# Inspection hexacopter

**Who it is for**
- Survey and inspection crews who fly a camera or sensor over roofs, masts and solar fields.
- They buy from dealers, who also do the repairs.

**Goals and targets**
- 150 a year.
- Payload 0.75 kg; rated take-off mass 6.7 kg, payload included.
- Hovers for 12.5 minutes at that mass, with a fifth of the charge left.
- Full thrust at least 1.8 times the take-off weight, for gusts.
- Fits a 1,800 mm circle with the rotors turning, and a height of 650 mm.
- At least 200 mm between the body and any blade, for hands at the battery and payload.
- At least 300 mm of free height under the payload mount.
- Stands on a 20° slope.
- Takes a level landing at 1.5 m/s without damage.
- Works in light rain, from 0 to 40 °C.
- Holds its control link on every heading.
- A dealer can change any motor, arm or electronic unit with hand tools, without soldering.

**What it must fit**
- The crews' battery packs: six-cell lithium polymer, 22.2 V, 10 Ah, 175 x 75 x 65 mm, 1.4 kg.
- Payloads with four M3 screws on a 45 mm square, or one 1/4-20 camera screw, fed with 12 V and a data pair.
- Accessories that clamp to two 12 mm rails at 155 mm centres.

**Cost and making**
- Parts and labour under 3,000 euros, to leave room for the dealer's margin.
- We are a small metalworking shop that also makes plastic covers.
- We can't laminate composites, and no single forming or moulding tool may cost more than 4,000 euros.

---

**1. What the brief asks of the structure and the pack**

- Take-off weight is 6.7 x 9.81 = 66 N, so each of six rotors lifts 11 N in hover. A ratio of 1.8 asks 20 N of each at full throttle.
- The pack holds 22.2 x 10 = 222 Wh. Four fifths of that over 12.5 minutes allows about 850 W.
- For the landing I plan on 25 g at the pack: 1.4 x 9.81 x 25 = 343 N, which I round up to 350 N. The pack swings on its rails; the aircraft as a whole slows at only about 15 g, so each of four ground pads takes 250 N and each of two legs 500 N. These are estimates until a drop test.

**2. Large propellers, kept away from hands**

- I choose 15 x 6.5 inch carbon propellers. Ideal hover power falls as diameter grows; 12-inch ones would need about 850 x 15/12 = 1,060 W and fly for 10 minutes.
- The rotor circle is 1,250 mm. That leaves 625 - 190 - 193 = 242 mm between blade and body; a 1,150 mm circle leaves only 192 mm.
- Each propeller needs 0.26 N m at 4,200 rpm in hover, and 0.55 N m at 6,100 rpm for 23 N.
- A 320 rpm/V motor gives 9.55/320 = 0.030 N m per ampere. At a 20 A limit it makes about 0.58 N m after losses, so no reducer is needed.
- The motor's 4 mm shaft runs in two 4 x 11 x 4 bearings, and a circlip passes the thrust to the lower one.
- Three rotors turn each way, so their torques cancel.

**3. Aluminium instead of carbon**

- Carbon plates and tubes would bring the aircraft to about 5.25 kg. We can't laminate them, and buying them in works against the cost limit.
- In thin aluminium it weighs about 5.9 kg with its leads. With payload that is 6.65 kg, inside the rating by only 0.05 kg.

**4. Arms stiff enough for the gyroscopes**

- Each arm is a 26 x 0.6 mm tube of 6061, 505 mm long. It is bonded over 25 mm in a socket and clamped at its inner end.
- In the landing about 0.25 kg at the tip pulls with 61 N, 398 mm beyond the socket. That is 24 N m; divided by 297 mm³ it gives 82 MPa, or about 90 with the tube's own weight.
- The tip's stiffness is 12.7 N/mm, which gives about 35 Hz with a rigid root. A 20 mm tube would drop to some 23 Hz, too near the flight controller's soft mounts at 10 to 18 Hz.
- A dowel and a screw in slots at the tube's ends keep the motor upright.

**5. Two thin plates that work as a box**

- Two 1 mm plates of 7075 stand 34 mm apart. Per millimetre of width they give 2 x 17.5² = 612 mm⁴; one 2 mm plate of equal weight gives 0.67.
- They need shear links. Arm sockets and clamps stand between them, six spacers tie the middle and six pillars tie the rims.
- Riveted channels in the four bays beside the legs carry the landing load to the next arms.

**6. Legs that reach outward**

- Upright legs from the same roots would stand 208 mm apart and tip at about atan(104/424) = 14°. Splayed by 20°, they put the skids 490 mm apart and give 30°, with the centre of gravity taken as high as the arms.
- If the ground lets the skids slide, a leg bends by 500 N x 127 mm = 64 N m at its bracket. In a 24 x 0.6 mm tube that is about 250 MPa.
- A skid sees 250 N x 182 mm = 45 N m at the tee, or 330 MPa in an 18 x 0.6 mm tube. Both are 7075, which yields near 480 MPa. 6061, at about 275 MPa, would bend in the skid and leave the leg little reserve.
- Foam sleeves 38 mm across soften the contact. The tees' ball feet stand 7.4 mm above the floor, so the foam can give about 7 mm before they touch.

**7. Pack against payload**

- Both hang on two 12 mm rails in rubber grommets. The pack lies 40 mm aft and the payload 118 mm forward.
- Without payload the balance is 1.4 x 40/5.9 = 9.5 mm aft. With it, (0.75 x 118 - 1.4 x 40)/6.65 = 5 mm forward.
- A pack on top would need a hatch in the canopy and would raise the centre of gravity.

**8. Heat and plugs inside the frame**

- Speed controllers under the motors would cool well, but would add weight at the tips and stand in the rain. They lie between the plates instead, taped to the bottom plate, which spreads about 4 W from each.
- Air enters through three floor slots a bay and leaves beside the arms.
- Each controller has its own 30 A fuse and plug on the power board, and three bullet plugs to its motor.
- The main lead carries up to 122 A, through a 150 A fuse and plug.

**9. Quiet places for sensors and aerials**

- The flight controller hangs between four silicone balls that point at its tray's centre of gravity, so a sideways push doesn't rock it.
- The satellite receiver and compass stand on a drum, about 120 mm clear of the main lead's terminals. One motor's leads still pass below it.
- Two control aerials hang at opposite corners, square to each other, so that one can see past the pack.

**10. Covers without costly tools**

- Injection moulds would exceed the tool limit. The canopy is vacuum-formed PC-ABS, 0.75 mm thick, and the lower cover 0.9 mm ABS. Both have drafted walls.
- Screws bear on metal posts and brass inserts, so the thin plastic carries no clamp load.

**Making**

- Plates, walls, trays and hangers: laser-cut, and bent where needed.
- Sockets, clamps, mounts and leg brackets: milled 6061. Posts and tees: turned 6061.
- Tubes: sawn, then slotted or drilled where needed.
- Canopy posts, rail clips and mast: printed PA12, with brass inserts.
- Foam gasket, pads and skid sleeves: cut.
- Power board: etched and assembled on the bench. It and the speed controllers' boards then get a moisture-proof coating, with their contacts masked.
- Bought: motors, propellers, electronics, plugs, grommets and fasteners.

**Assembly**

1. Rivet the walls to the bottom plate; fit hangers, posts and aerial sockets.
2. Fit speed controllers and power board, and plug in the feeds.
3. Stand clamps and sockets in their slots; fasten the top plate, with the mast already screwed to it, then the leg brackets.
4. Build each arm with its motor, slide it in with adhesive and clamp it. The frame is the jig.
5. Fit main lead, flight controller, radios and receiver.
6. Add lower cover, trays, rails and legs.
7. Screw the canopy posts to the pillars and bond the canopy to them in place.
8. Fit aerials, then propellers, and plug in the battery last.

For service the canopy lifts off after six screws. An arm slides out with its socket, and a motor's leads draw out through the tube.

**Check against the brief**

- 150 a year: the processes suit it, with one forming tool for each cover; the hours for 150 x 20 = 3,000 milled parts are still to be worked out.
- Payload and take-off mass: not yet shown. With the 0.75 kg payload I estimate 6.65 kg against 6.7 kg, with 0.05 kg to spare, less what thicker sleeves and the coating against moisture add; to be weighed with both, and any excess must come off other parts.
- Hover time: 12.5 minutes by estimate, with no slack; to be tested, and a shortfall calls for less weight or better propellers.
- Thrust: met on paper, 6 x 23/66 = 2.1 against 1.8.
- Size: met, 1,630 mm across (limit 1,800) and 559 mm high (limit 650).
- Blade to body: met, 242 mm (at least 200).
- Height under the payload mount: met, 371 mm at its lowest point (at least 300).
- Slope: tipping met, 30° against 20°; the sleeves' grip to be tested.
- Landing at 1.5 m/s: not yet met. Hard foam may bring about 31 g to the pack, above the 25 g I plan on. On hard, gripping ground I estimate 420 to 470 MPa at single fastenings in the plates, against about 480. That leaves a factor of 480/420 = 1.14 at best, and 31 g asks for 31/25 = 1.24. Side walls and battery trays also have little reserve. The foam's hardness matters: softer foam lets the tees strike. So before release the sleeves must be thicker as well as softer, to keep the pack well below 25 g, where 470 MPa leaves only 480/470 = 1.02; their size is to be worked out and drop-tested, and their weight eats into the 0.05 kg. A landing on one skid is unsafe above about 1 m/s by estimate, and not yet shown safe below it. The flight controller must therefore be set to hold every descent below that, which makes returns slower; the limit is to be worked out for the new sleeves and tried on one skid.
- Rain and 0 to 40 °C: to be tested. The canopy's rim is sealed, but spray can enter by the floor slots and the openings at the arms; controllers should run some 30 K over the air. The power board and speed controllers therefore need a moisture-proof coating, since a short in flight could bring the aircraft down.
- Control link: to be tested on all headings.
- Repair without soldering: met if spares come with their leads and plugs fitted. Spare power boards and speed controllers must be coated like the first ones, and a new flight controller set to the same descent limit. The bonded arm and socket are changed together.
- Packs, payloads and rails: met. The trays suit the 175 x 75 x 65 mm pack; the payload plate has M3 holes on a 45 mm square and a 6.6 mm hole for the camera screw; the 12 mm rails lie 155 mm apart. The payload socket gives 12 V, up to 2 A, and a data pair. Each pack needs the matching 150 A plug.
- Cost: not costed. Aluminium sheet and tube, formed covers, a bought drive and six equal arms serve it. Before release, parts and labour must be added up against 3,000 euros, and each forming tool priced against 4,000.

The model doesn't yet have the thicker, softer sleeves needed before release: it still has those of 38 mm. Nor does it list the coating or the descent limit yet.

design.py (build123d, millimetres) builds the pieces and their assembly, and ends with product, the parts list, where each made piece names the folder of its shop programs. Its other words: bodies: what moves as one, the first standing still; joins: how the copies of a body hold; joints: a tree, each at 0 in the pose drawn; cables: drawn only; order: each copy with the way it comes from, and how far; show: about six seconds of the product at work; in_place: wound, tied or threaded where it sits; carries: the load of its use; yearly: how many are made in a year; spec: the ratings, loads, sizes and flows of such a product; drives: what moves each axis; tools: tool points with their payload; balances: it walks, flies, swims or balances. Part 1 of 3:

FILE: design.py
"""Industrial hexacopter: six fixed tube arms round a twelve-sided body, on two skids."""

import functools
import math
from bisect import bisect

from build123d import *


UP = (Align.CENTER, Align.CENTER, Align.MIN)
DOWN = (Align.CENTER, Align.CENTER, Align.MAX)
M3, M3_CORE, M3_CLEAR, M3_SINK = 3, 2.5, 3.4, 6.72  # ISO metric thread, its core and clearance holes, and ISO 10642 countersink
M3_FLATS = 5.5
LEAD_IN, END_CHAMFER, PLUG_CHAMFER = 0.5, 0.3, 1.5
PLUG_GRIP, RUBBER_GRIP = 0.04, 0.5  # by which a plug, and a rubber rib, is tight
CLAMP_PLAY = 0.1  # of a tube in a slit bore, before the screws draw it shut
LEG_PLAY = 0.05  # of a leg in its bracket, whose boss is stiffer
GLUE_PLAY = 0.2  # of a tube in a bonded seat
TRIM = 2  # formed shells are drawn this far past their rims and trimmed

# Rotors: place of the arm from +x, and 1 for anticlockwise from above. The nose is at -y.
ROTORS = {"A": (240, 1), "B": (180, -1), "C": (120, 1), "D": (60, -1), "E": (0, 1), "F": (300, -1)}
ROTOR_R = 625
ARM_Z = 424
BAY_TURN = 30  # from an arm to the bay beside it

# Centre frame
BODY_APOTHEM, BODY_CORNER_R = 192, 8
FRAME_T, PLATE_GAP = 1, 34
DECK_Z = ARM_Z - PLATE_GAP / 2
BOTTOM_Z = DECK_Z - FRAME_T
TOP_Z = ARM_Z + PLATE_GAP / 2
ROOF_Z = TOP_Z + FRAME_T
TOP_APOTHEM = BODY_APOTHEM + 1  # so that a formed rim lands on the gasket within its scatter
BOTTOM_APOTHEM, BOTTOM_NOTCH_R, BOTTOM_NOTCH_W = 172, 162, 53  # inside the lower cover
TOP_SPOKE_W, BOTTOM_SPOKE_W, WINDOW_CORNER_R = 46, 54, 3  # metal left along each arm
TOP_WINDOW, BOTTOM_WINDOW = (74, 183), (88, 142)  # from and to, along each bay
SPOKE_SLOT, SPOKE_SLOT_CORNER_R = (28, 24), 6  # in the top plate, between each clamp and its socket
HUB_WINDOW_D, PILLAR_TAB_W, TAB_REACH = 60, 16, 8  # tabs carry the pillars and the aerials
HATCH_APOTHEM, HATCH_BAY, HATCH_CORNER_R = 50, (40, 116), 4  # opening that the unplugged power board lifts out by
WALL_TURNS = (30, 150, 210, 330)  # the bays on both sides of each leg have a wall between the plates
WALL_R, WALL_L, WALL_T, WALL_FLANGE, WALL_MARGIN = 159, 116, 1.5, 13, 1  # the top plate's strip stands out past its flange by the margin
WALL_HOLES, WALL_HOLE_D, WALL_HOLE_PITCH = 4, 18, 25
RIVET_D, RIVET_HOLE, RIVET_HEAD, RIVET_BULB, RIVET_PITCH = 3.2, 3.3, (6.7, 1.3), 4.6, 34  # blind rivets ISO 15977
SPACER_R, PILLAR_R = 56, 176  # in line with each arm and in each bay
SPACER_FLATS, SPACER_TAP = 8, 8  # hexagon bar
SPIGOT_D, SPIGOT_PITCH, SPIGOT_HOLE = 6, 0.75, 6.2  # M6 x 0.75 at each foot, and at the head of a pillar
SPIGOT_RUN_OUT = 1.5 * SPIGOT_PITCH
SPIGOT_NUT_FLATS, SPIGOT_NUT_H = 10, 3  # DIN 439
PILOT_H = 3  # a pillar's head stands over its nut and locates the canopy
SPIGOT_HEAD = FRAME_T + SPIGOT_NUT_H + PILOT_H

# Lower cover
COVER_H = 40
COVER_WALL, COVER_DRAFT = 0.9, 3
RIM_PLAY = 0.5  # between the trimmed rim and the top plate
COVER_Z = TOP_Z - RIM_PLAY - COVER_H
NOTCH_R, NOTCH_W, NOTCH_CORNER_R, COVER_EDGE_R = 167, 44, 5, 3
ARM_GATE, ARM_GATE_Z = (16, 60), 4.5  # opening that each arm socket passes, and the warm air
DRIVER_HOLE = 9  # under the sockets' screws
VENT, VENT_R, VENT_PITCH = (50, 10), 120, 20  # air inlets under each speed controller and under the windows beside it
LEG_WINDOW, LEG_WINDOW_X = (62, 36), 114
HANGER_WINDOW = (36, 28)
COVER_HOLE, COVER_GROMMET_D, COVER_GROMMET_LIP = 8, 12, 2  # the floor hangs in grommets on the posts' feet
SQUEEZED_LIP = BOTTOM_Z - SPIGOT_NUT_H - COVER_Z - COVER_WALL  # under a post's nut, and as much again over the washer
FOOT_Z = COVER_Z - SQUEEZED_LIP
SPIGOT_FOOT = DECK_Z - FOOT_Z
PENNY_D, PENNY_HOLE, PENNY_T = 9, 3.2, 0.8  # washer ISO 7093

# Canopy
GASKET_W, GASKET_T, GASKET_SQUEEZE = 6, 4, 1.2  # EPDM foam under the rim; it keeps out rain, and the floor is vented
RIM_Z = ROOF_Z + GASKET_T - GASKET_SQUEEZE
CANOPY_WALL = 0.75
SKIRT_DRAFT, NOSE_DRAFT, CANOPY_EDGE_R = 11, 15, 6
RIB_X, LEDGE_X = 120, 172
SPINE_BLEND, RIB_BLEND = (0.4, 0.75), (0.57, 0.57)  # fullness of the crown and the foot of each flank
SCOOP_R, SCOOP_SLOPE, SCOOP_AT, SCOOP_TURN = 70, 52, (164, 19, 72), -60
CANOPY_STEP = 9
CANOPY_ROWS = [  # y, half width of the spine, x of the channel, heights of spine, rib and ledge
    (-198, 42, 84, 80, 72, 26),
    (-171, 42, 84, 95, 72, 26),
    (-162, 42, 84, 104, 72, 26),
    (-153, 42, 84, 109, 72, 26),
    (-135, 42, 84, 112, 72, 26),
    (-90, 41, 84, 114, 72, 26),
    (-45, 41, 84, 112, 72, 26),
    (0, 43, 85, 106, 72, 26),
    (45, 47, 86, 95, 72, 26),
    (81, 52, 86, 80, 72, 26),
    (108, 56, 84, 64, 71, 26),
    (135, 58, 96, 49, 46, 26),
    (162, 50, 110, 34, 30, 22),
    (198, 50, 110, 12, 10, 8),
]
POST_D, POST_W, POST_H, POST_LIFT = 13, 20, 11, 1.5
POST_MOUTH, POST_SEAT_D, POST_SEAT_H = 9, 6.4, 2.5  # coned recess for a pillar's head
INSERT_D, INSERT_L, INSERT_FLANGE = 4, 6, (5.5, 0.6)  # M3 heat-set inserts; those of the canopy have a flange

# Arm
TUBE_WALL = 0.6
ARM_D = 26
SOCKET_R, CLAMP_R, ROOT_SCREW_Y = 154, 92, 18  # screw rows of the arm root
ROOT_W, ROOT_L, ROOT_CORNER_R = 42, 8, 1  # socket and clamp, between the plates
TONGUE_W, TONGUE_H, TONGUE_PLAY, TONGUE_RELIEF_R = 20, 0.8, 0.2, 1.6  # locates each in the bottom plate
WAIST_H, WAIST_Y, WAIST_R = 20, 15.5, 3.5
COLLAR, COLLAR_CORNER_R, COLLAR_END = 30, 14, 227
BOND_L, RELIEF_D = 25, 28  # seat of the tube in the collar, and the counterbore behind it
LIP_T, LIP_BORE, CLAMP_ENTRY, CLAMP_SLIT = 1.5, 23, 1, 3  # the lip stops the tube and keeps the leads off its edge
ARM_START, ARM_END = CLAMP_R - ROOT_L / 2 + LIP_T, 594.5  # against the clamp's lip and the floor of the sleeve
KEY_D, KEY_L, KEY_HOLE = 3, 6, 2.98  # dowel ISO 2338 in the clamp
KEY_SLOT_W, KEY_SLOT_L, KEY_SLOT_FLARE = 3.1, 8, 1.5  # in each end of the tube: they set the motor upright
TUBE_HOLE = 3.1  # for the bolt that locates a leg

# Motor mount, about the motor's axis
MOUNT_D, MOUNT_H = 69, 16
SLEEVE_D, SLEEVE_MOUTH, SLEEVE_END = 28.5, -84, -29
MOUNT_DECK, MOUNT_WALL, POCKET_X, POCKET_CORNER_R = 1.6, 1, -27.5, 6
KEEL_Z, KEEL_W, KEEL_R = -20.5, 10, 2  # carries the pinch screws
PINCH_X, PINCH_Z, PINCH_SEAT, PINCH_HEAD_D = (-79, -69), -17, 4, 6.2
SLIT, SLIT_SAW_D, SLIT_END, SLIT_Z = 1, 40, -62, -31.5
LOCATOR_X, LOCATOR_Z, KEEL_END = -36.5, -17.5, -63  # seat of the locating screw
BORE_END, LEAD_HOLE_D = ARM_END - ROTOR_R, 10
LEAD_GROMMET_BORE, LEAD_GROMMET_HEAD, LEAD_GROMMET_LIP = 8, (13, 1.5), (11, 1)  # diameter and height
MOTOR_PCD, AIR_HOLE_D, AIR_HOLE_R = 25, 11, 21  # four M3 on a 25 circle

# Motor, from its foot
BELL_D, BELL_FROM, BELL_TO, BELL_EDGE_R = 63, 9, 28, 1.5
SEAT_D, SEAT_Z = 18, 37
BASE_D = 55
BELL_WALL, BELL_TOP, BASE_FLOOR, BASE_RIM, BASE_TUBE_D = 1.2, 2.5, 4, 1.5, 16
STATOR_D, STATOR_Z, STACK, TEETH, MAGNETS, AIR_GAP = 55, 12, 8, 24, 28, 0.4
YOKE_D, TOOTH_W, SHOE_T, SLOT_MOUTH, COIL_W, COIL_END = 33, 2.2, 1.2, 1.6, 4.2, 2.5
SHAFT_D, SHAFT_TOP = 4, 43
BEARING_D, BEARING_W, BEARING_RACE, BEARING_Z = 11, 4, 6, (2, 20)  # 694ZZ
CLIP_GROOVE, CLIP_D, CLIP_T = 3.2, 7, 0.6  # DIN 6799

# The bought propeller, 15 x 6.5 inch
BLADE_TURN = -37  # from its arm
HUB_L, HUB_W, HUB_T, HUB_PARTING, HUB_DRAFT = 24, 13, 4.5, 0.8, 2
PROP_SCREW_X, PILOT_HOLE = 6, 4.1  # 4 mm pilot and two M3, 12 apart
BLADE_LAND, BLADE_CREST = 0.8, 0.38  # thickness of the edges, and the crest's place behind the leading edge
BLADE_ROWS = [  # radius and the two edges; then height of mid-chord, pitch angle and thickness
    (9, -5, 5, HUB_PARTING, 0, 3.8),
    (14, -6.3, 6.3, 1, 4, 4.2),
    (30, -11.5, 11, 1.5, 20, 3.7),
    (54, -19.5, 18, 2.5, 23, 3.1),
    (83, -17.8, 26.5, 3.5, 17, 2.6),
    (112, -16, 35, 4, 13, 2.3),
    (150, -13.8, 23.7, 4.5, 10, 1.9),
    (192, -11.4, 11.3, 5, 8, 1.5),
]
TIP_R, TIP_RAKE = 186, 18
WASHER_L, WASHER_W, WASHER_T = 21, 10, 2

# Landing gear
FOAM_D, FOAM_L = 38, 180  # firm closed-cell EVA, 0.15 MPa at 25 % squeeze
SKID_D, SKID_L, SKID_X = 18, 570, 245
SKID_Z = FOAM_D / 2
PLUG_HEAD, PLUG_L = 2, 11
LEG_D, LEG_SPLAY = 24, 20
LEG_L = 390
LEG_SPAN = (BOTTOM_Z - SKID_Z) / math.cos(math.radians(LEG_SPLAY))
LEG_TOP_X = SKID_X - LEG_SPAN * math.sin(math.radians(LEG_SPLAY))
TEE_D, TEE_SHOULDER = 26, 14
TEE_BALL_AT = 1.5  # the ball foot's centre, over the skid's axis: it stays off the ground while the foam gives
TEE_SPIGOT, TEE_CORE_D, TEE_CORE_FROM, TEE_MOUTH = 40, 20, 13, 20
PIN_D, PIN_L, PIN_WALL, PIN_SLOT = 3, 24, 0.6, 0.36  # spring pins ISO 8752, on the neutral axis of skid and leg
LEG_PIN_AT = 20  # from the leg's lower end
LEG_SEAT = LEG_SPAN - TEE_SHOULDER - LEG_L
FLANGE_T, FLANGE_W, FLANGE_SPAN = 3.5, 46, (82, 160)  # leg bracket
BOSS, BOSS_L, BOSS_FILLET, LEG_BOLT_AT = 27, 40, 5.5, 20  # narrow enough for the countersinks beside it
GUSSET_H, GUSSET_END = 3.5, 144  # from the boss toward the outer screws
SLIT_X, BOSS_SLIT = -30, 23  # where the saw's axis stops
LUG_X, LUG_H, LUG_SCREW_X = -20, 8, -16  # pinch lug on the inner side of the boss

# Payload rails and battery, hidden under the body
RAIL_D, RAIL_L, RAIL_X, RAIL_DROP = 12, 294, 77.5, 21  # 12 mm rails at 155 centres
RAIL_Z = BOTTOM_Z - RAIL_DROP
HANGER_Y, HANGER_W, HANGER_T, HANGER_FOOT, HANGER_BEND_R = 118, 28, 2, 18, 2
HANGER_SCREW_X, HANGER_SCREW_Y, HANGER_CORNER_R, CLINCH_HOLE = 8, 11, 3, 4.2
GROMMET_HOLE, GROMMET_D, GROMMET_LIP = 16, 21, 2
CLIP_W, CLIP_WALL, CLIP_SCREW_X, CLIP_EAR, CLIP_SLIT = 10, 4, 12, 5, 2
TRAY_T, TRAY_CORNER_R = 1.5, 4  # battery trays, payload plate, avionics plate and controller tray
TRAY_BAR, TRAY_FLANGE_H, TRAY_EAR_W = (140, 34), 10, 14  # a channel from rail to rail over each strap
TRAY_TONGUE_W, TRAY_RELIEF_W, TRAY_STOP_H = 24, 2, 14  # its tongue is bent down as a stop for the pack
TRAY_Z = RAIL_Z - RAIL_D / 2 - CLIP_WALL - TRAY_T
BATTERY, BATTERY_Y = (75, 175, 65), 40  # 6S 10 Ah; it lies aft, against the payload in the nose
PAD_T, FOAM_PAD, GRIP_PAD, STOP_PAD = 2, (20, 30), (68, 28), (22, 10)
BATTERY_Z = TRAY_Z - PAD_T - BATTERY[2]
STRAP_Y, STRAP_W, STRAP_T, STRAP_SLOT = 45, 20, 1.5, (22, 4)
PAYLOAD_Y, PAYLOAD_W, GIMBAL_PITCH, CAMERA_HOLE = -HANGER_Y, 58, 45, 6.6  # four M3 for a gimbal, and a 1/4-20 camera screw

# Electrics
BOARD_APOTHEMS, BOARD_T, BOARD_HOLE, STANDOFF_L = (48, 50), 1.6, 3.2, 10  # toward the arms and the bays
BOARD_HOLES = [(x, y) for x in (-19, 19) for y in (-33, 33)]
BOARD_Z = DECK_Z + STANDOFF_L
BOARD_TOP = BOARD_Z + BOARD_T
LOOM_X, AUX_AT = -39, (4, -24)  # plugs of the throttle loom and the payload's supply
FEED_R, FEED_PITCH, FEED_PIN_HOLE = 36, 7.2, 2.7  # power pins of an XT60I socket for each speed controller
FEED_SIGNAL_AT, FEED_SIGNAL_SLOT = 3.65, (2, 1)  # its throttle pin
FEED_SHELL, FEED_REACH, FEED_NOSE, FEED_PLUG_L = (8.4, 15.5, 17.3), 16.3, (6, 13, 8), 14  # XT60I
M5, TERMINAL, TERMINAL_X, TERMINAL_TAP = 5, (10, 10, 9), 34, 8  # screw terminals of the main lead
TERMINAL_PITCH, TERMINAL_PIN_HOLE, PIN_PLAY = 2.54, 1.5, 0.2  # four rows of four pins
RING_D, RING_T, RING_HOLE, RING_NECK, RING_BARREL, RING_TILT = 10, 1.2, 5.3, 10, (7.5, 12), 45  # its lugs
RING_TURN = -8  # toward the power module, clear of the flight controller
ESC, ESC_R = (56, 26, 10), 114
TIE_W, TIE_T = 3.6, 1.2
PHASE_PLUG, PHASE_NOSE, PHASE_PITCH = (5, 8), (3.5, 7), 7  # sleeve and pin of a 3.5 mm bullet, which passes the mount's grommet
FINGER_T, FINGER_SLIT, FINGER_L = 0.5, 0.3, 6  # the bullet's four spring fingers, drawn as they sit in the socket
FINGER_CROWN, FINGER_RELIEF = (5, 5.5), 0.15  # they touch it only at their crowns, so far from the sleeve
MAIN_X, MAIN_PITCH, PORT_Y = 37, 14, 158  # line of the main lead, and the row of sockets in the floor
MAIN_SHELL, MAIN_SCREW_X, AUX_SHELL, AUX_SCREW_X = (28, 14), 18, (15, 6), 12  # battery socket, and XT30 (2+2) for the payload
LIGHT_D, PORT_FLANGE_T, PORT_DROP, PORT_RISE, PORT_PLAY, MAIN_PLUG_L = 10, 4, 12, 10, 0.5, 20
DAMPER_D, DAMPER_H, DAMPER_WALL, DAMPER_NECK, DAMPER_HEAD = 18, 12, 0.6, 5, (8, 1.5)  # hollow balls
FC, FC_PAD_Y, FC_PLAY = (44, 85, 13), 22, 2
FC_DROP, FC_CENTRE = 8, 9.5  # room under the controller's tray, and height of the loaded tray's centre of gravity
CROSS_W, CROSS_TAB, CROSS_CORNER_R = 20, 6, 2  # arms of that tray and of the avionics plate, and their tabs past the dampers' axes
SHELF_BAR = (66, 10)  # the avionics plate's two feet
SHELF_Z = ROOF_Z + TRAY_T
FC_TRAY_Z = SHELF_Z + FC_DROP
DAMPER_Z = FC_TRAY_Z + FC_CENTRE
FC_Z = FC_TRAY_Z + TRAY_T + PAD_T
FC_TRAY_REACH = [side / 2 + FC_PLAY + TRAY_T for side in FC[:2]]  # to the outside of the tabs, along x and y
SHELF_REACH = [reach + DAMPER_H + TRAY_T for reach in FC_TRAY_REACH]
FC_PORTS = {"throttles": (-14, -26), "receiver": (14, 0), "light": (-14, 26), "telemetry": (-14, 0), "power": (14, 26),
            "payload": (14, -26), "satellite": (0, -26)}
SIGNAL_PLUG, SIGNAL_PLUG_IN = (4.2, 11, 7), 4  # JST-GH; those of four to eight ways are drawn in one size
MODULE, MODULE_X, MODULE_Y, MODULE_PORT_Y = (26, 54, 16), 46, 86, -16
RADIO_X, RADIO_PORT_Y = 73, 10
RECEIVER, TELEMETRY = (22, 47, 11), (28, 53, 11)
RECEIVER_JACKS, TELEMETRY_JACKS, JACK_PLUG, JACK_NOSE = (5, -5), (0,), (3.6, 8), (2.4, 3)  # MMCX, across a radio's end
AERIAL_TURNS, AERIAL_AT = (30, 210, 150), (169, -26)  # bays of the two control aerials and the telemetry aerial, under the body
SMA_D, SMA_PITCH, SMA_FLAT, SMA_PLAY, SMA_L, SMA_GRIP = 6.35, 25.4 / 36, 2.7, 0.2, 11, 4.5  # SMA bulkhead socket, 1/4-36
SMA_FLATS, SMA_NUT_H, SMA_FERRULE = 8, 2, (4.5, 12)
AERIAL_D, AERIAL_TIP_D, AERIAL_KNEE, AERIAL_HOLE = 9.5, 7, 25, 13
CONTROL_ROD, CONTROL_LEAN, CONTROL_TURN, TELEMETRY_ROD = 85, 45, 105, 140  # half-wave sleeve dipoles
MAST_TURN, MAST_H, MAST_D, MAST_WALL, MAST_RIM = 240, 48, 53.4, 1.2, 4  # a drum that stands over one arm's root
MAST_LEDGE, MAST_FEET, MAST_BOSS, MAST_PAD_D = (34, 1.6), (40, 34), (8.5, 9), 48
GNSS_D, GNSS_H = 50, 15
GNSS_Z = ROOF_Z + MAST_H + PAD_T
MAIN_WIRE, FEED_WIRE, PHASE_WIRE, SIGNAL_WIRE, LOOM, COAX = 6.3, 3, 2.4, 1.6, 3, 1.8  # 8, 16 and 18 AWG, and RG178


# Outlines that several pieces share

def facets(apothems):
    """Corners of the twelve-sided outline; facet 0 looks along +x."""
    turn = [math.radians(30 * k) for k in range(13)]
    return [(2 * (p * math.sin(b) - q * math.sin(a)), 2 * (q * math.cos(a) - p * math.cos(b)))
            for a, b, p, q in zip(turn, turn[1:], apothems, apothems[1:] + apothems[:1])]


def body_outline(apothem, corner_r):
    with BuildSketch() as outline:
        Polygon(*facets([apothem] * 12), align=None)
        fillet(outline.vertices(), corner_r)
    return outline.sketch


def air_windows():
    """Two windows between two spokes, along +x; the strip between them carries a speed controller and takes its heat."""
    turn = math.radians(BAY_TURN)
    near, far = ((r, (r * math.sin(turn) - BOTTOM_SPOKE_W / 2) / math.cos(turn)) for r in BOTTOM_WINDOW)
    with BuildSketch() as windows:
        Polygon((near[0], -near[1]), (far[0], -far[1]), far, near, align=None)
        Rectangle(2 * BODY_APOTHEM, ESC[1], mode=Mode.SUBTRACT)
        fillet(windows.vertices(), WINDOW_CORNER_R)
    return windows.sketch


def bent_strip(reach, height, thickness=TRAY_T):
    """Section of a sheet that lies from 0 to reach, where it is bent up on a radius of one thickness."""
    inside = (reach - thickness, thickness)
    with BuildSketch() as section:
        Polygon((0, 0), (reach, 0), (reach, height), (inside[0], height), inside, (0, thickness), align=None)
        fillet(section.vertices().sort_by_distance((reach, 0))[0], 2 * thickness)
        fillet(section.vertices().sort_by_distance(inside)[0], thickness)
    return section.sketch


def root_screws():
    """The four screws of an arm root, in the arm's frame."""
    return [(r, side * ROOT_SCREW_Y) for r in (SOCKET_R, CLAMP_R) for side in (1, -1)]


def hanger_places():
    return [Pos(x, side * HANGER_Y) * Rot(0, 0, 90 - 90 * side) for side in (1, -1) for x in (RAIL_X, -RAIL_X)]


def hanger_screws():
    return [Pos(side * HANGER_SCREW_X, -HANGER_SCREW_Y) for side in (1, -1)]


BATTERY_PORT, PAYLOAD_PORT, LIGHT_PORT = (MAIN_X, PORT_Y), (MAIN_X, -PORT_Y), (-MAIN_X, PORT_Y)
PORT_SCREWS = [(x + side * reach, y) for (x, y), reach in ((BATTERY_PORT, MAIN_SCREW_X), (PAYLOAD_PORT, AUX_SCREW_X), (LIGHT_PORT, AUX_SCREW_X)) for side in (1, -1)]
SHELF_SCREWS = [Rot(0, 0, angle) * Pos(SPACER_R, 0) for angle, _ in ROTORS.values() if angle % 180]
WALL_BAYS = [Rot(0, 0, angle) for angle in WALL_TURNS]
RIVET_ROW = [(k - 1.5) * RIVET_PITCH for k in range(4)]
RIVETS = [bay * Pos(WALL_R - WALL_FLANGE / 2, y) for bay in WALL_BAYS for y in RIVET_ROW]
AERIALS = [Rot(0, 0, angle) * Pos(*AERIAL_AT) for angle in AERIAL_TURNS]
MID_ROOT_R = (CLAMP_R + SOCKET_R) / 2
MAST = Rot(0, 0, MAST_TURN) * Pos(MID_ROOT_R, 0)
MAST_SCREWS = [MAST * foot for foot in GridLocations(*MAST_FEET, 2, 2)]
CLAMP_SCREW = (CLAMP_R, ROOT_SCREW_Y)  # the one that crosses the slit
TRAY_SCREW_X = RAIL_X - CLIP_SCREW_X
TERMINALS = [(TERMINAL_X + pole * MAIN_PITCH / 2, 0) for pole in (-1, 1)]  # plus and minus


# Canopy

def row_at(rows, y):
    """The sizes at y, on curves that pass through the rows and never overshoot them."""
    rates = [[(v - u) / (b[0] - a[0]) for u, v in zip(a, b)] for a, b in zip(rows, rows[1:])]
    slopes = [rates[0], *([2 * p * q / (p + q) if p * q > 0 else 0 for p, q in zip(a, b)] for a, b in zip(rates, rates[1:])), rates[-1]]
    k = min(max(bisect([r[0] for r in rows], y), 1), len(rows) - 1) - 1
    h = rows[k + 1][0] - rows[k][0]
    t = (y - rows[k][0]) / h
    return [(1 + 2 * t) * (1 - t) ** 2 * a + t * (1 - t) ** 2 * h * p + t * t * (3 - 2 * t) * b + t * t * (t - 1) * h * q
            for a, b, p, q in zip(rows[k], rows[k + 1], slopes[k], slopes[k + 1])][1:]


def flank(side, x0, z0, x1, z1, blend, wall):
    """Control points of the S-shaped step between two levels, set in by wall."""
    run, (crown, foot) = x1 - x0, blend
    shift = wall * math.tan(math.atan(2 * (z0 - z1) / (run * (2 - crown - foot))) / 2)
    return [(side * (x - shift), z) for x, z in ((x0, z0), (x0 + crown * run, z0), (x1 - foot * run, z1), (x1, z1))]


def creases(part, above):
    """The edges above that height at which two faces meet at an angle."""
    normals = {}
    for face in part.faces():
        for edge in face.edges():
            normals.setdefault(edge, []).append(face.normal_at(edge @ 0.5))
    return [edge for edge, n in normals.items() if edge.center().Z > above and n[0].get_angle(n[-1]) > 5]


def skirt_apothem(z, draft, wall):
    return BODY_APOTHEM - z * math.tan(math.radians(draft)) - wall / math.cos(math.radians(draft))


@functools.cache
def canopy_body(wall=0, below=0):
    """The canopy as a solid, or with wall the room inside it, which reaches below the rim."""
    edge_x, floor_z, roof_z = BODY_APOTHEM + 18, -40, 120
    with BuildPart() as dome:
        for y in range(CANOPY_ROWS[0][0], CANOPY_ROWS[-1][0] + 1, CANOPY_STEP):
            spine_x, channel_x, *heights = row_at(CANOPY_ROWS, y)
            rises = [b - a for a, b in zip(row_at(CANOPY_ROWS, y - 0.5)[2:], row_at(CANOPY_ROWS, y + 0.5)[2:])]
            spine, rib, ledge = (z - wall * math.hypot(1, rise) for z, rise in zip(heights, rises))
            with BuildSketch(Plane.XZ.offset(-y)):
                with BuildLine():
                    for side in (1, -1):
                        inner = flank(side, spine_x, spine, channel_x, rib, SPINE_BLEND, wall)
                        outer = flank(side, RIB_X, rib, LEDGE_X, ledge, RIB_BLEND, wall)
                        Bezier(*inner)
                        Line(inner[-1], outer[0])
                        Bezier(*outer)
                        Polyline(outer[-1], (side * edge_x, ledge), (side * edge_x, floor_z))
                    Line(inner[0], (-inner[0][0], spine))
                    Line((edge_x, floor_z), (-edge_x, floor_z))
                make_face()
        loft()
        with BuildPart(mode=Mode.INTERSECT) as skirt:
            for z in (-below, roof_z):
                with BuildSketch(Plane.XY.offset(z)):
                    Polygon(*facets([skirt_apothem(z, NOSE_DRAFT if turn == 270 else SKIRT_DRAFT, wall) for turn in range(0, 360, 30)]), align=None)
            loft(ruled=True)
            fillet(skirt.edges().filter_by_position(Axis.Z, 1, roof_z - 1), BODY_CORNER_R - wall)
        with BuildPart(mode=Mode.SUBTRACT):  # a scoop at the front of each rib
            with Locations(Rot(0, 0, SCOOP_TURN) * Pos(SCOOP_AT) * Rot(0, SCOOP_SLOPE, 0) * Pos(0, 0, SCOOP_R)):
                Cylinder(SCOOP_R + wall, 110, rotation=(0, 90, 0))
            mirror(about=Plane.YZ)
        fillet(creases(dome.part, 1), CANOPY_EDGE_R - wall)
    return dome.part


def make_canopy():
    with BuildPart() as canopy:
        add(canopy_body())
        add(canopy_body(CANOPY_WALL, TRIM), mode=Mode.SUBTRACT)
    return canopy.part


def canopy_post(draft):
    """A screw boss whose insert stands by its flange on a pillar's head, with a pad that is bonded to the skirt."""
    foot = TOP_Z + SPIGOT_HEAD - POST_SEAT_H - RIM_Z
    with BuildPart() as post:
        with BuildSketch(Plane.XZ):
            near, far = ((skirt_apothem(z, draft, CANOPY_WALL) - PILLAR_R, z) for z in (POST_LIFT, POST_H))
            Polygon((0, POST_LIFT), near, far, (0, POST_H), align=None)
        extrude(amount=POST_W / 2, both=True)
        fillet(post.edges().filter_by(Axis.Z), 3)
        with Locations((0, 0, foot)):
            Cylinder(POST_D / 2, POST_H - foot, align=UP)
            Cylinder(POST_SEAT_D / 2, POST_SEAT_H + INSERT_FLANGE[1], align=UP, mode=Mode.SUBTRACT)
            Cone(POST_MOUTH / 2, POST_SEAT_D / 2, (POST_MOUTH - POST_SEAT_D) / 2, align=UP, mode=Mode.SUBTRACT)
        Hole(INSERT_D / 2)
    return post.part


def make_canopy_post():
    return canopy_post(SKIRT_DRAFT)


def make_nose_post():
    return canopy_post(NOSE_DRAFT)


def make_gasket():
    with BuildPart() as gasket:
        with BuildSketch():
            add(body_outline(TOP_APOTHEM, BODY_CORNER_R))
            add(body_outline(TOP_APOTHEM - GASKET_W, BODY_CORNER_R), mode=Mode.SUBTRACT)
        extrude(amount=GASKET_T)
    return gasket.part


# Centre frame

@functools.cache
def cover_body(wall=0, above=0):
    """The lower cover as a solid, or with wall the room inside it, which reaches above the rim."""
    inset = wall - above * math.tan(math.radians(COVER_DRAFT))
    with BuildPart() as tub:
        with BuildSketch(-Plane.XY.offset(COVER_H + above)) as rim:
            Polygon(*facets([BODY_APOTHEM - inset] * 12), align=None)
            with PolarLocations(NOTCH_R - inset, 6):
                Rectangle(NOTCH_W, NOTCH_W + 2 * inset, align=(Align.MIN, Align.CENTER), mode=Mode.SUBTRACT)
            fillet(rim.vertices().sort_by(lambda v: math.hypot(v.X, v.Y))[12:], BODY_CORNER_R - inset)
            fillet(rim.vertices().sort_by(lambda v: math.hypot(v.X, v.Y))[:12], NOTCH_CORNER_R + inset)
        extrude(amount=COVER_H + above - wall, taper=COVER_DRAFT)
        fillet(tub.faces().sort_by(Axis.Z)[0].edges(), COVER_EDGE_R - wall)
    return tub.part


def cover_openings():
    """All that is routed or drilled through the cover's floor"""
    with BuildSketch() as openings:
        with PolarLocations(SPACER_R, 6):
            Circle(COVER_HOLE / 2)
        with PolarLocations(PILLAR_R, 6, BAY_TURN):
            Circle(COVER_HOLE / 2)
        with Locations(*AERIALS):
            Circle(AERIAL_HOLE / 2)
        with PolarLocations(VENT_R, 6, BAY_TURN):
            with GridLocations(0, VENT_PITCH, 1, 3):
                SlotOverall(*VENT)
        with PolarLocations(SOCKET_R, 6):
            with GridLocations(0, 2 * ROOT_SCREW_Y, 1, 2):
                Circle(DRIVER_HOLE / 2)
        with PolarLocations(LEG_WINDOW_X, 2):
            RectangleRounded(*LEG_WINDOW, 5)
        with Locations(*[place * Pos(0, -HANGER_FOOT / 2 + 2) for place in hanger_places()]):
            RectangleRounded(*HANGER_WINDOW, 5)
        for at, screw_x, width in ((BATTERY_PORT, MAIN_SCREW_X, MAIN_SHELL[1]), (PAYLOAD_PORT, AUX_SCREW_X, AUX_SHELL[1]), (LIGHT_PORT, AUX_SCREW_X, LIGHT_D)):
            with Locations(at):  # each with its two screws
                RectangleRounded(2 * screw_x + 8, width + 5, 5)
    return openings.sketch


def arm_gate():
    with BuildSketch() as gate:
        with Locations((NOTCH_R + COVER_WALL, 0)):
            RectangleRounded(*ARM_GATE, NOTCH_CORNER_R)
    return gate.sketch


def make_lower_cover():
    with BuildPart() as cover:
        add(cover_body())
        add(cover_body(COVER_WALL, TRIM), mode=Mode.SUBTRACT)
        with BuildSketch(Plane.XY.offset(ARM_GATE_Z)):
            with PolarLocations(0, 6):
                add(arm_gate())
        extrude(amount=COVER_H, mode=Mode.SUBTRACT)
        extrude(cover_openings(), amount=2 * COVER_WALL, both=True, mode=Mode.SUBTRACT)
    return cover.part


def make_top_plate():
    with BuildPart() as plate:
        with BuildSketch():
            add(body_outline(TOP_APOTHEM, BODY_CORNER_R))
            with BuildSketch(mode=Mode.SUBTRACT) as windows:
                Polygon(*facets([TOP_WINDOW[1]] * 12), align=None)
                RegularPolygon(TOP_WINDOW[0], 6, major_radius=False, mode=Mode.SUBTRACT)
                with PolarLocations(BODY_APOTHEM / 2, 6):
                    Rectangle(BODY_APOTHEM, TOP_SPOKE_W, mode=Mode.SUBTRACT)
                with PolarLocations(PILLAR_R - TAB_REACH, 6, BAY_TURN):
                    Rectangle(2 * TAB_REACH, PILLAR_TAB_W, align=(Align.MIN, Align.CENTER), mode=Mode.SUBTRACT)
                with Locations(*[bay * Pos(WALL_R - WALL_FLANGE / 2, 0) for bay in WALL_BAYS]):  # a strip over each wall
                    Rectangle(WALL_FLANGE + 2 * WALL_MARGIN, WALL_R, mode=Mode.SUBTRACT)
                fillet(windows.vertices(), WINDOW_CORNER_R)
            with PolarLocations(MID_ROOT_R, 6):
                RectangleRounded(*SPOKE_SLOT, SPOKE_SLOT_CORNER_R, mode=Mode.SUBTRACT)
            with BuildSketch(mode=Mode.SUBTRACT) as hatch:
                RegularPolygon(HATCH_APOTHEM, 6, major_radius=False, rotation=BAY_TURN)
                Rectangle(*HATCH_BAY)
                fillet(hatch.vertices(), HATCH_CORNER_R)
        extrude(amount=FRAME_T)
        with PolarLocations(0, 6):
            with Locations(*root_screws(), (SPACER_R, 0)):
                Hole(M3_CLEAR / 2)
        with PolarLocations(PILLAR_R, 6, BAY_TURN):
            Hole(SPIGOT_HOLE / 2)
        with Locations(*RIVETS):
            Hole(RIVET_HOLE / 2)
        with Locations(*MAST_SCREWS):
            Hole(M3_CLEAR / 2)
    return plate.part


def make_side_wall():
    """A channel that is riveted between the plates: it takes a leg's load in shear to the arm beside it. Its back lies on z = 0."""
    with BuildPart() as wall:
        with BuildSketch(Plane.YZ):
            add(bent_strip(PLATE_GAP / 2, WALL_FLANGE, WALL_T))
            mirror(about=Plane.YZ)
        extrude(amount=WALL_L / 2, both=True)
        with GridLocations(WALL_HOLE_PITCH, 0, WALL_HOLES, 1):
            Hole(WALL_HOLE_D / 2)
        with Locations(*[Pos(x, 0, WALL_FLANGE / 2) * Rot(90, 0, 0) for x in RIVET_ROW]):
            Hole(RIVET_HOLE / 2)
    return wall.part


def sma_section(play=0):
    """The flat keeps the socket from turning in the plate."""
    with BuildSketch() as section:
        Circle((SMA_D + play) / 2)
        with Locations((SMA_FLAT + play / 2, 0)):
            Rectangle(SMA_D, SMA_D, align=(Align.MIN, Align.CENTER), mode=Mode.SUBTRACT)
    return section.sketch


def make_bottom_plate():
    with BuildPart() as plate:
        with BuildSketch() as outline:
            RegularPolygon(BOTTOM_APOTHEM, 6, major_radius=False)
            with Locations(*[bay * Pos(BOTTOM_NOTCH_R, 0) for bay in WALL_BAYS]):
                Rectangle(BOTTOM_APOTHEM, 2 * BOTTOM_APOTHEM, align=(Align.MIN, Align.CENTER), mode=Mode.SUBTRACT)
            with Locations(*PolarLocations(PILLAR_R, 6, BAY_TURN), *AERIALS):
                with Locations((TAB_REACH, 0)):
                    Rectangle(3 * TAB_REACH, PILLAR_TAB_W, align=(Align.MAX, Align.CENTER))
            with PolarLocations(BOTTOM_NOTCH_R, 6):
                Rectangle(BOTTOM_NOTCH_W, BOTTOM_NOTCH_W, align=(Align.MIN, Align.CENTER), mode=Mode.SUBTRACT)
            with PolarLocations(SOCKET_R - (ROOT_L + TONGUE_PLAY) / 2, 6):  # open, so that an arm slides out with its socket
                Rectangle(BOTTOM_NOTCH_W, TONGUE_W + TONGUE_PLAY, align=(Align.MIN, Align.CENTER), mode=Mode.SUBTRACT)
            fillet(outline.vertices().filter_by(lambda v: math.hypot(v.X, v.Y) > SOCKET_R), WINDOW_CORNER_R)
            with PolarLocations(CLAMP_R, 6):
                Rectangle(ROOT_L + TONGUE_PLAY, TONGUE_W + TONGUE_PLAY, mode=Mode.SUBTRACT)
            with PolarLocations(0, 6, BAY_TURN):
                add(air_windows(), mode=Mode.SUBTRACT)
            Circle(HUB_WINDOW_D / 2, mode=Mode.SUBTRACT)
            for at, (length, width) in ((BATTERY_PORT, MAIN_SHELL), (PAYLOAD_PORT, AUX_SHELL)):
                with Locations(at):
                    RectangleRounded(length + PORT_PLAY, width + PORT_PLAY, 2.5, mode=Mode.SUBTRACT)
            with Locations(LIGHT_PORT):
                Circle((LIGHT_D + PORT_PLAY) / 2, mode=Mode.SUBTRACT)
            with Locations(*AERIALS):
                add(sma_section(SMA_PLAY), mode=Mode.SUBTRACT)
        extrude(amount=FRAME_T)
        with PolarLocations(0, 6):
            with Locations(*root_screws()):
                Hole(M3_CLEAR / 2)
        with PolarLocations(SPACER_R, 6):
            Hole(SPIGOT_HOLE / 2)
        with PolarLocations(PILLAR_R, 6, BAY_TURN):
            Hole(SPIGOT_HOLE / 2)
        with Locations(*RIVETS):
            Hole(RIVET_HOLE / 2)
        with Locations(*BOARD_HOLES, *PORT_SCREWS, *[place * screw for place in hanger_places() for screw in hanger_screws()]):
            Hole(M3_CLEAR / 2)
    return plate.part


def frame_post():
    """Hexagon bar between the plates; a nut on its threaded foot clamps the bottom plate, and the foot goes on through the cover's grommet."""
    with BuildPart() as post:
        with BuildSketch():
            RegularPolygon(SPACER_FLATS / 2, 6, major_radius=False)
        extrude(amount=PLATE_GAP)
        Cylinder(SPIGOT_D / 2, SPIGOT_FOOT, align=DOWN)
        chamfer(post.edges().sort_by(Axis.Z)[0], LEAD_IN)
    return post.part


def make_plate_spacer():
    """The top plate is screwed to its head, and a washer that holds the lower cover to its foot."""
    with BuildPart() as spacer:
        add(frame_post())
        with Locations((0, 0, PLATE_GAP), Pos(0, 0, -SPIGOT_FOOT) * Rot(180, 0, 0)):
            Cylinder(M3 / 2, SPACER_TAP, align=DOWN, mode=Mode.SUBTRACT)
            Cylinder(M3_CORE / 2, SPACER_TAP + 2, align=DOWN, mode=Mode.SUBTRACT)
    return spacer.part


def make_pillar():
    """Ties the rims of the plates by a nut at each end; the canopy screw inside it bears on metal at both."""
    with BuildPart() as pillar:
        add(frame_post())
        with Locations((0, 0, PLATE_GAP)):
            Cylinder(SPIGOT_D / 2, SPIGOT_HEAD, align=UP)
        chamfer(pillar.edges().sort_by(Axis.Z)[-1], LEAD_IN)
        Hole(M3_CLEAR / 2)
    return pillar.part


# Arm

def tube(diameter, length):
    """A tube along x, from 0."""
    with BuildPart() as stock:
        with BuildSketch(Plane.YZ):
            Circle(diameter / 2)
            Circle(diameter / 2 - TUBE_WALL, mode=Mode.SUBTRACT)
        extrude(amount=length)
    return stock.part


def make_arm_tube():
    length, mouth = ARM_END - ARM_START, KEY_SLOT_W / 2 + KEY_SLOT_FLARE
    with BuildPart() as arm:
        add(tube(ARM_D, length))
        with BuildSketch():
            with Locations((0, 0), Pos(length, 0) * Rot(0, 0, 180)):
                SlotOverall(2 * KEY_SLOT_L, KEY_SLOT_W)
                Polygon((0, -mouth), (mouth, 0), (0, mouth), align=None)
        extrude(amount=-ARM_D, mode=Mode.SUBTRACT)
    return arm.part


def collar_section():
    with BuildSketch() as section:
        RectangleRounded(COLLAR, COLLAR, COLLAR_CORNER_R)
    return section.sketch


TONGUE_RELIEFS = [(side * (TONGUE_W / 2 + TONGUE_RELIEF_R), -PLATE_GAP / 2) for side in (1, -1)]


def root_section(waists):
    """A block between the plates, seen along the arm, with its tongue and with a waist in one side or both."""
    with BuildSketch() as section:
        RectangleRounded(ROOT_W, PLATE_GAP, ROOT_CORNER_R)
        with Locations((0, -PLATE_GAP / 2)):
            Rectangle(TONGUE_W, 2 * TONGUE_H)
        with PolarLocations(WAIST_Y, waists, 180):
            RectangleRounded(ROOT_W, WAIST_H, WAIST_R, align=(Align.MIN, Align.CENTER), mode=Mode.SUBTRACT)
    return section.sketch


def root_block(waists):
    with BuildPart() as block:
        with BuildSketch(Plane.YZ):
            add(root_section(waists))
            with Locations(*TONGUE_RELIEFS):
                Circle(TONGUE_RELIEF_R, mode=Mode.SUBTRACT)
        extrude(amount=ROOT_L / 2, both=True)
        with Locations((0, ROOT_SCREW_Y), (0, -ROOT_SCREW_Y)):
            Hole(M3 / 2)
    return block.part


def bore_mouths(part, diameter):
    return part.edges().filter_by(GeomType.CIRCLE).filter_by(lambda e: abs(2 * e.radius - diameter) < 0.01)


def make_arm_socket():
    """The arm tube is bonded in its collar."""
    with BuildPart() as socket:
        add(root_block(2))
        with BuildSketch(Plane.YZ):
            add(collar_section())
        extrude(amount=COLLAR_END - SOCKET_R)
        with Locations(Plane.YZ):
            Hole((ARM_D + GLUE_PLAY) / 2)
        with Locations(Plane.YZ.offset(COLLAR_END - SOCKET_R - BOND_L)):
            Cylinder(RELIEF_D / 2, COLLAR_END - SOCKET_R, align=DOWN, mode=Mode.SUBTRACT)
        chamfer(bore_mouths(socket.part, ARM_D + GLUE_PLAY).sort_by(Axis.X)[-1], LEAD_IN)
    return socket.part


def make_arm_clamp():
    """Takes the tube's inner end: a lip stops it, a dowel clocks it, and a screw from the top plate draws the slit shut."""
    with BuildPart() as clamp:
        add(root_block(1))
        with Locations(Plane.YZ.offset(ROOT_L / 2)):
            CounterBoreHole(LIP_BORE / 2, (ARM_D + CLAMP_PLAY) / 2, ROOT_L - LIP_T)
        chamfer(bore_mouths(clamp.part, ARM_D + CLAMP_PLAY).sort_by(Axis.X)[-1], CLAMP_ENTRY)
        chamfer(bore_mouths(clamp.part, LIP_BORE).sort_by(Axis.X)[0], LEAD_IN)
        with Locations((0, ROOT_SCREW_Y)):
            Box(ROOT_L, ROOT_W / 2, CLAMP_SLIT, mode=Mode.SUBTRACT)
            Cylinder(M3_CLEAR / 2, PLATE_GAP, align=UP, mode=Mode.SUBTRACT)
        Cylinder(KEY_HOLE / 2, PLATE_GAP, align=DOWN, mode=Mode.SUBTRACT)
    return clamp.part


def sleeve_section():
    """The round sleeve, drawn down to a keel by two tangents."""
    corner = Vector(KEEL_W / 2 - KEEL_R, KEEL_Z + KEEL_R)
    lean = math.atan2(corner.Y, corner.X) + math.acos((SLEEVE_D / 2 - KEEL_R) / corner.length)
    normal = Vector(math.cos(lean), math.sin(lean))
    with BuildSketch() as section:
        with BuildLine():
            crown = RadiusArc(normal * SLEEVE_D / 2, (0, SLEEVE_D / 2), -SLEEVE_D / 2)
            side = Line(crown @ 0, corner + normal * KEEL_R)
            heel = RadiusArc(side @ 1, (corner.X, KEEL_Z), KEEL_R)
            Line(heel @ 1, (0, KEEL_Z))
            mirror(about=Plane.YZ)
        make_face()
    return section.sketch


def disc_outline(radius, flat_x, corner_r=0):
    with BuildSketch() as outline:
        Circle(radius)
        with Locations((flat_x, 0)):
            Rectangle(radius, 2 * radius, align=(Align.MAX, Align.CENTER), mode=Mode.SUBTRACT)
        if corner_r:
            fillet(outline.vertices().filter_by(lambda v: v.X < 0), corner_r)
    return outline.sketch


def mount_pocket():
    return disc_outline(MOUNT_D / 2 - MOUNT_WALL, POCKET_X, POCKET_CORNER_R)


def make_motor_mount():
    with BuildPart() as mount:
        extrude(disc_outline(MOUNT_D / 2, SLEEVE_END), amount=MOUNT_H / 2, both=True)
        with BuildSketch(Plane.YZ.offset(SLEEVE_MOUTH)):
            add(sleeve_section())
        extrude(amount=SLEEVE_END - SLEEVE_MOUTH, dir=(1, 0, 0))
        with BuildSketch(Plane.XY.offset(MOUNT_H / 2 - MOUNT_DECK)):
            add(mount_pocket())
        extrude(amount=-MOUNT_H, mode=Mode.SUBTRACT)
        with Locations(Plane.YZ.offset(SLEEVE_MOUTH)):
            Cylinder((ARM_D + CLAMP_PLAY) / 2, BORE_END - SLEEVE_MOUTH, align=UP, mode=Mode.SUBTRACT)
            Cylinder(LEAD_HOLE_D / 2, -SLEEVE_MOUTH, align=UP, mode=Mode.SUBTRACT)
        chamfer(bore_mouths(mount.part, ARM_D + CLAMP_PLAY).sort_by(Axis.X)[0], LEAD_IN)
        with BuildSketch(Plane.XZ):  # the slit runs out along the saw's rim
            SlotCenterPoint((SLEEVE_MOUTH, SLIT_Z), (SLIT_END, SLIT_Z), SLIT_SAW_D)
        extrude(amount=SLIT / 2, both=True, mode=Mode.SUBTRACT)
        for x in PINCH_X:
            with Locations(Pos(x, PINCH_SEAT, PINCH_Z) * Rot(-90, 0, 0)):
                Cylinder(PINCH_HEAD_D / 2, SLEEVE_D, align=UP, mode=Mode.SUBTRACT)
                Cylinder(M3_CLEAR / 2, PINCH_SEAT, align=DOWN, mode=Mode.SUBTRACT)
                Hole(M3 / 2)
        with Locations((KEEL_END, 0, LOCATOR_Z)):
            Box(-KEEL_END, SLEEVE_D, SLEEVE_D, align=(Align.MIN, Align.CENTER, Align.MAX), mode=Mode.SUBTRACT)
        with Locations((LOCATOR_X, 0)):
            Cylinder(M3 / 2, SLEEVE_D, align=DOWN, mode=Mode.SUBTRACT)
        Hole(AIR_HOLE_D / 2)
        with PolarLocations(AIR_HOLE_R, 6):
            Hole(AIR_HOLE_D / 2)
        with PolarLocations(MOTOR_PCD / 2, 4, 45):
            Hole(M3_CLEAR / 2)
    return mount.part


# Propellers: both hands have one outline, and opposite pitch

def chord_line(row, hand):
    """The ends of a blade section's chord, as (y, z)."""
    _, y0, y1, z, pitch, _ = row
    rise = hand * (y1 - y0) / 2 * math.tan(math.radians(pitch))
    return Vector(y0, z - rise), Vector(y1, z + rise)


def blade(hand):
    land = Vector(0, BLADE_LAND / 2)
    with BuildPart() as one:
        for row in BLADE_ROWS:
            trailing, leading = chord_line(row, hand)[::hand]
            crest = leading + (trailing - leading) * BLADE_CREST + Vector(0, row[-1]) - land
            with BuildSketch(Plane.YZ.offset(row[0])):
                with BuildLine():
                    Polyline(trailing + land, trailing - land, leading - land, leading + land)
                    Spline(leading + land, crest, trailing + land)
                make_face()
        loft(ruled=True)
        with Locations(Pos(TIP_R, 0) * Rot(0, 0, -TIP_RAKE) * Rot(0, 90, 0)):
            Box(60, 60, 20, align=UP, mode=Mode.SUBTRACT)
    return one.part


def propeller(hand):
    with BuildPart() as airscrew:
        with BuildSketch(Plane.XY.offset(HUB_PARTING)):
            SlotOverall(HUB_L, HUB_W)
        face = airscrew.pending_faces[0]
        extrude(amount=HUB_T - HUB_PARTING, taper=HUB_DRAFT)
        extrude(face, amount=-HUB_PARTING, taper=HUB_DRAFT)
        with PolarLocations(0, 2):
            add(blade(hand))
        Hole(PILOT_HOLE / 2)
        with PolarLocations(PROP_SCREW_X, 2):
            Hole(M3_CLEAR / 2)
    return airscrew.part


def make_propeller_ccw():
    return propeller(1)


def make_propeller_cw():
    return propeller(-1)


def make_propeller_washer():
    with BuildPart() as washer:
        with BuildSketch():
            SlotOverall(WASHER_L, WASHER_W)
        extrude(amount=WASHER_T)
        Hole((SHAFT_D + 0.3) / 2)
        with PolarLocations(PROP_SCREW_X, 2):
            Hole(M3_CLEAR / 2)
    return washer.part

# Landing gear

FLANGE_FROM, FLANGE_TO = (r - LEG_TOP_X for r in FLANGE_SPAN)
FLANGE_HOLES = [Rot(0, LEG_SPLAY, 0) * Pos(r - LEG_TOP_X, y, -FLANGE_T) * Rot(180, 0, 0) for r, y in root_screws()]
LUG_SCREW_Z = LUG_H / 2 - BOSS_L


def flange_section():
    with BuildSketch() as section:
        with Locations(Rot(0, 0, -LEG_SPLAY) * Pos(FLANGE_FROM, 0)):
            Rectangle(FLANGE_TO - FLANGE_FROM, FLANGE_T, align=(Align.MIN, Align.MAX))
    return section.sketch


def bracket_section():
    """The leg bracket from the front, with the leg upright: boss, pinch lug, gusset and slanted flange."""
    side, slope, stretch = BOSS / 2, math.tan(math.radians(LEG_SPLAY)), 1 / math.cos(math.radians(LEG_SPLAY))
    toe = Vector(GUSSET_END - LEG_TOP_X, -FLANGE_T).rotate(Axis.Z, -LEG_SPLAY)
    roots = [(side, -side * slope - (FLANGE_T + GUSSET_H) * stretch), (toe.X, toe.Y), (-side, side * slope - FLANGE_T * stretch), (-side, LUG_H - BOSS_L)]
    with BuildSketch() as section:
        Polygon((side, -BOSS_L), *roots[:2], (0, 0), *roots[2:], (LUG_X, LUG_H - BOSS_L), (LUG_X, -BOSS_L), align=None)
        add(flange_section())
        fillet([section.vertices().sort_by_distance(root)[0] for root in roots], BOSS_FILLET)
    return section.sketch


def make_leg_bracket():
    """The leg lies along -z; the origin is where its axis meets the bottom plate."""
    with BuildPart() as bracket:
        with BuildSketch(Plane.XZ):
            add(flange_section())
        extrude(amount=FLANGE_W / 2, both=True)
        with BuildSketch(Plane.XZ):
            add(bracket_section())
        extrude(amount=BOSS / 2, both=True)
        with Locations((0, 0, -BOSS_L)):
            Cylinder((LEG_D + LEG_PLAY) / 2, BOSS_L - LEG_SEAT, align=UP, mode=Mode.SUBTRACT)
        chamfer(bore_mouths(bracket.part, LEG_D + LEG_PLAY).sort_by(Axis.Z)[0], LEAD_IN)
        with BuildSketch(Plane.XZ):  # the slit runs out along the saw's rim
            SlotCenterPoint((SLIT_X, -BOSS_L), (SLIT_X, -BOSS_SLIT), SLIT_SAW_D)
        extrude(amount=SLIT / 2, both=True, mode=Mode.SUBTRACT)
        with Locations(Pos(LUG_SCREW_X, 0, LUG_SCREW_Z) * Rot(-90, 0, 0)):
            Cylinder(M3_CLEAR / 2, BOSS, align=UP, mode=Mode.SUBTRACT)
            Hole(M3 / 2)
        with Locations(Pos(0, 0, -LEG_BOLT_AT) * Rot(90, 0, 0)):
            Hole(M3_CLEAR / 2)
        with Locations(*FLANGE_HOLES):
            Hole(M3_CLEAR / 2, FLANGE_T)
            Cone(0, M3_SINK / 2, M3_SINK / 2, align=DOWN, mode=Mode.SUBTRACT)
    return bracket.part


def make_leg_tube():
    with BuildPart() as leg:
        add(tube(LEG_D, LEG_L))
        with Locations(Pos(LEG_BOLT_AT - LEG_SEAT, 0) * Rot(90, 0, 0)):
            Hole(TUBE_HOLE / 2)
        with Locations((LEG_L - LEG_PIN_AT, 0)):
            Hole(PIN_D / 2)
    return leg.part


TEE_SPIGOT_D = LEG_D - 2 * TUBE_WALL - GLUE_PLAY
TEE_PINS = (0, TEE_SHOULDER + LEG_PIN_AT)


def make_tee():
    """Bonded in the leg and round the skid; a pin through each clocks it."""
    with BuildPart() as tee:
        with Locations((0, 0, TEE_SHOULDER)):
            Cylinder(TEE_D / 2, TEE_SHOULDER - TEE_BALL_AT, align=DOWN)
            Cylinder(TEE_SPIGOT_D / 2, TEE_SPIGOT, align=UP)
        with Locations((0, 0, TEE_BALL_AT)):
            Sphere(TEE_D / 2, arc_size2=0, align=DOWN)
        chamfer(tee.edges().sort_by(Axis.Z)[-1], LEAD_IN)
        with Locations((0, 0, TEE_CORE_FROM)):
            Cylinder(TEE_CORE_D / 2, 2 * TEE_SPIGOT, align=UP, mode=Mode.SUBTRACT)
        with Locations(Plane.XZ.offset(TEE_D / 2)):
            CounterSinkHole((SKID_D + GLUE_PLAY) / 2, TEE_MOUTH / 2, counter_sink_angle=90)
        with Locations(*[Pos(0, 0, z) * Rot(0, 90, 0) for z in TEE_PINS]):
            Hole(PIN_D / 2)
    return tee.part


def make_skid_tube():
    with BuildPart() as skid:
        add(tube(SKID_D, SKID_L - 2 * PLUG_HEAD))
        with Locations(Pos(SKID_L / 2 - PLUG_HEAD, 0) * Rot(90, 0, 0)):
            Hole(PIN_D / 2)
    return skid.part


def make_skid_sleeve():
    with BuildPart() as sleeve:
        Cylinder(FOAM_D / 2, FOAM_L, align=DOWN)
        Hole(SKID_D / 2)
    return sleeve.part


# Rails, trays and mast

def make_rail():
    return tube(RAIL_D, RAIL_L)


def make_rail_hanger():
    """The web lies about y = 0; the foot lies under z = 0 and points to -y."""
    with BuildPart() as hanger:
        with BuildSketch(Plane.YZ) as section:
            back, front = HANGER_T / 2, -HANGER_T / 2
            Polygon((back, 0), (back - HANGER_FOOT, 0), (back - HANGER_FOOT, -HANGER_T), (front, -HANGER_T), (front, -RAIL_DROP), (back, -RAIL_DROP), align=None)
            fillet(section.vertices().sort_by_distance((back, 0))[0], HANGER_BEND_R + HANGER_T)
            fillet(section.vertices().sort_by_distance((front, -HANGER_T))[0], HANGER_BEND_R)
        extrude(amount=HANGER_W / 2, both=True)
        fillet(hanger.edges().filter_by(Axis.Z).group_by(Axis.Y)[0], HANGER_CORNER_R)
        with Locations(Pos(0, 0, -RAIL_DROP) * Rot(90, 0, 0)):
            Cylinder(HANGER_W / 2, HANGER_T)
            Hole(GROMMET_HOLE / 2)
        with Locations(*hanger_screws()):
            Hole(CLINCH_HOLE / 2)
    return hanger.part


def make_tray_clip():
    """A slit ring on the rail, along y; the tray's screw draws its two ears together."""
    outside = RAIL_D / 2 + CLIP_WALL
    with BuildPart() as clip:
        with BuildSketch(Plane.XZ) as section:
            Circle(outside)
            Rectangle(CLIP_SCREW_X + CLIP_EAR, 2 * outside, align=(Align.MAX, Align.CENTER))
            fillet(section.vertices().group_by(Axis.X)[0], 1.5)
        extrude(amount=CLIP_W / 2, both=True)
        with Locations(Plane.XZ):
            Hole(RAIL_D / 2)
        chamfer(bore_mouths(clip.part, RAIL_D), LEAD_IN)
        with Locations((-CLIP_SCREW_X, 0)):
            Box(2 * CLIP_SCREW_X, CLIP_W, CLIP_SLIT, mode=Mode.SUBTRACT)
            Hole(M3_CLEAR / 2)
        with Locations((-CLIP_SCREW_X, 0, outside)):
            Hole(INSERT_D / 2, INSERT_L + 1)
    return clip.part


TRAY_STOP_Y = BATTERY[1] / 2 + PAD_T + TRAY_T - STRAP_Y  # outside of the stop
TRAY_GAP = TRAY_TONGUE_W + 2 * TRAY_RELIEF_W


def tray_openings():
    """The strap's slots, the holes for the clips' screws, and the round ends of the reliefs beside the tongue."""
    with BuildSketch() as openings:
        with PolarLocations((BATTERY[0] + STRAP_SLOT[1]) / 2, 2):
            SlotOverall(*STRAP_SLOT, rotation=90)
        with PolarLocations(TRAY_SCREW_X, 2):
            Circle(M3_CLEAR / 2)
        with Locations((0, TRAY_BAR[1] / 2 - 2 * TRAY_T)):
            with GridLocations(TRAY_TONGUE_W + TRAY_RELIEF_W, 0, 2, 1):
                Circle(TRAY_RELIEF_W / 2)
    return openings.sketch


def make_battery_tray():
    """One hangs over each strap, with its stop outward; in slack straps the pack drops under the stops and slides out aft."""
    with BuildPart() as tray:
        with BuildSketch(Plane.YZ):
            add(bent_strip(TRAY_BAR[1] / 2, TRAY_FLANGE_H))
            mirror(about=Plane.YZ)
        extrude(amount=TRAY_BAR[0] / 2, both=True)
        with Locations((0, TRAY_BAR[1] / 2 - 2 * TRAY_T)):
            Box(TRAY_GAP, TRAY_BAR[1], TRAY_FLANGE_H, align=(Align.CENTER, Align.MIN, Align.MIN), mode=Mode.SUBTRACT)
        with BuildSketch(Plane((0, 0, TRAY_T), x_dir=(0, 1, 0), z_dir=(-1, 0, 0))):
            add(bent_strip(TRAY_STOP_Y, TRAY_STOP_H + TRAY_T))
        extrude(amount=TRAY_TONGUE_W / 2, both=True)
        fillet(tray.edges().filter_by(Axis.Y).group_by(Axis.Z)[0], TRAY_CORNER_R / 2)
        fillet(tray.edges().filter_by(Axis.Y).group_by(Axis.Z)[-1], TRAY_CORNER_R / 2)
        extrude(tray_openings(), amount=TRAY_T, mode=Mode.SUBTRACT)
    return tray.part


def make_payload_plate():
    with BuildPart() as plate:
        with BuildSketch() as outline:
            Rectangle(PAYLOAD_W, GIMBAL_PITCH)
            with GridLocations(0, GIMBAL_PITCH, 1, 2):
                Rectangle(2 * TRAY_SCREW_X + TRAY_EAR_W, TRAY_EAR_W)
            fillet(outline.vertices(), TRAY_CORNER_R)
        extrude(amount=TRAY_T)
        Hole(CAMERA_HOLE / 2)
        for across in (GIMBAL_PITCH, 2 * TRAY_SCREW_X):
            with GridLocations(across, GIMBAL_PITCH, 2, 2):
                Hole(M3_CLEAR / 2)
    return plate.part


def cross_outline(reach, feet):
    """Two strips that reach so far along x and y, and with feet a bar under each pair of the avionics plate's screws."""
    with BuildSketch() as outline:
        Rectangle(2 * reach[0], CROSS_W)
        Rectangle(CROSS_W, 2 * reach[1])
        if feet:
            with GridLocations(0, 2 * abs(SHELF_SCREWS[0].position.Y), 1, 2):
                Rectangle(*SHELF_BAR)
        fillet(outline.vertices().filter_by(lambda v: abs(v.X) < reach[0] - 1 and abs(v.Y) < reach[1] - 1), CROSS_CORNER_R)
        if feet:
            with Locations(*SHELF_SCREWS):
                Circle(M3_CLEAR / 2, mode=Mode.SUBTRACT)
    return outline.sketch


def damper_cross(reach, axis_z, feet=False):
    """A cross of sheet whose four ends are bent up, each with a hole for a damper."""
    with BuildPart() as cross:
        extrude(cross_outline([out - 2 * TRAY_T for out in reach], feet), amount=TRAY_T)
        for turn, out in zip(range(0, 360, 90), 2 * reach):
            with BuildSketch(Plane.XZ.rotated((0, 0, turn))):
                add(bent_strip(out, axis_z + CROSS_TAB))
            extrude(amount=CROSS_W / 2, both=True)
        fillet(cross.edges().group_by(Axis.Z)[-1].filter_by(lambda edge: edge.length < 2 * TRAY_T), TRAY_CORNER_R)
        with Locations(Pos(0, 0, axis_z) * Rot(90, 0, 0), Pos(0, 0, axis_z) * Rot(0, 90, 0)):
            Hole(DAMPER_NECK / 2)
    return cross.part


def make_avionics_plate():
    """Carries the flight controller's dampers; four screws free it, and the power board lies open."""
    return damper_cross(SHELF_REACH, DAMPER_Z - ROOF_Z, feet=True)
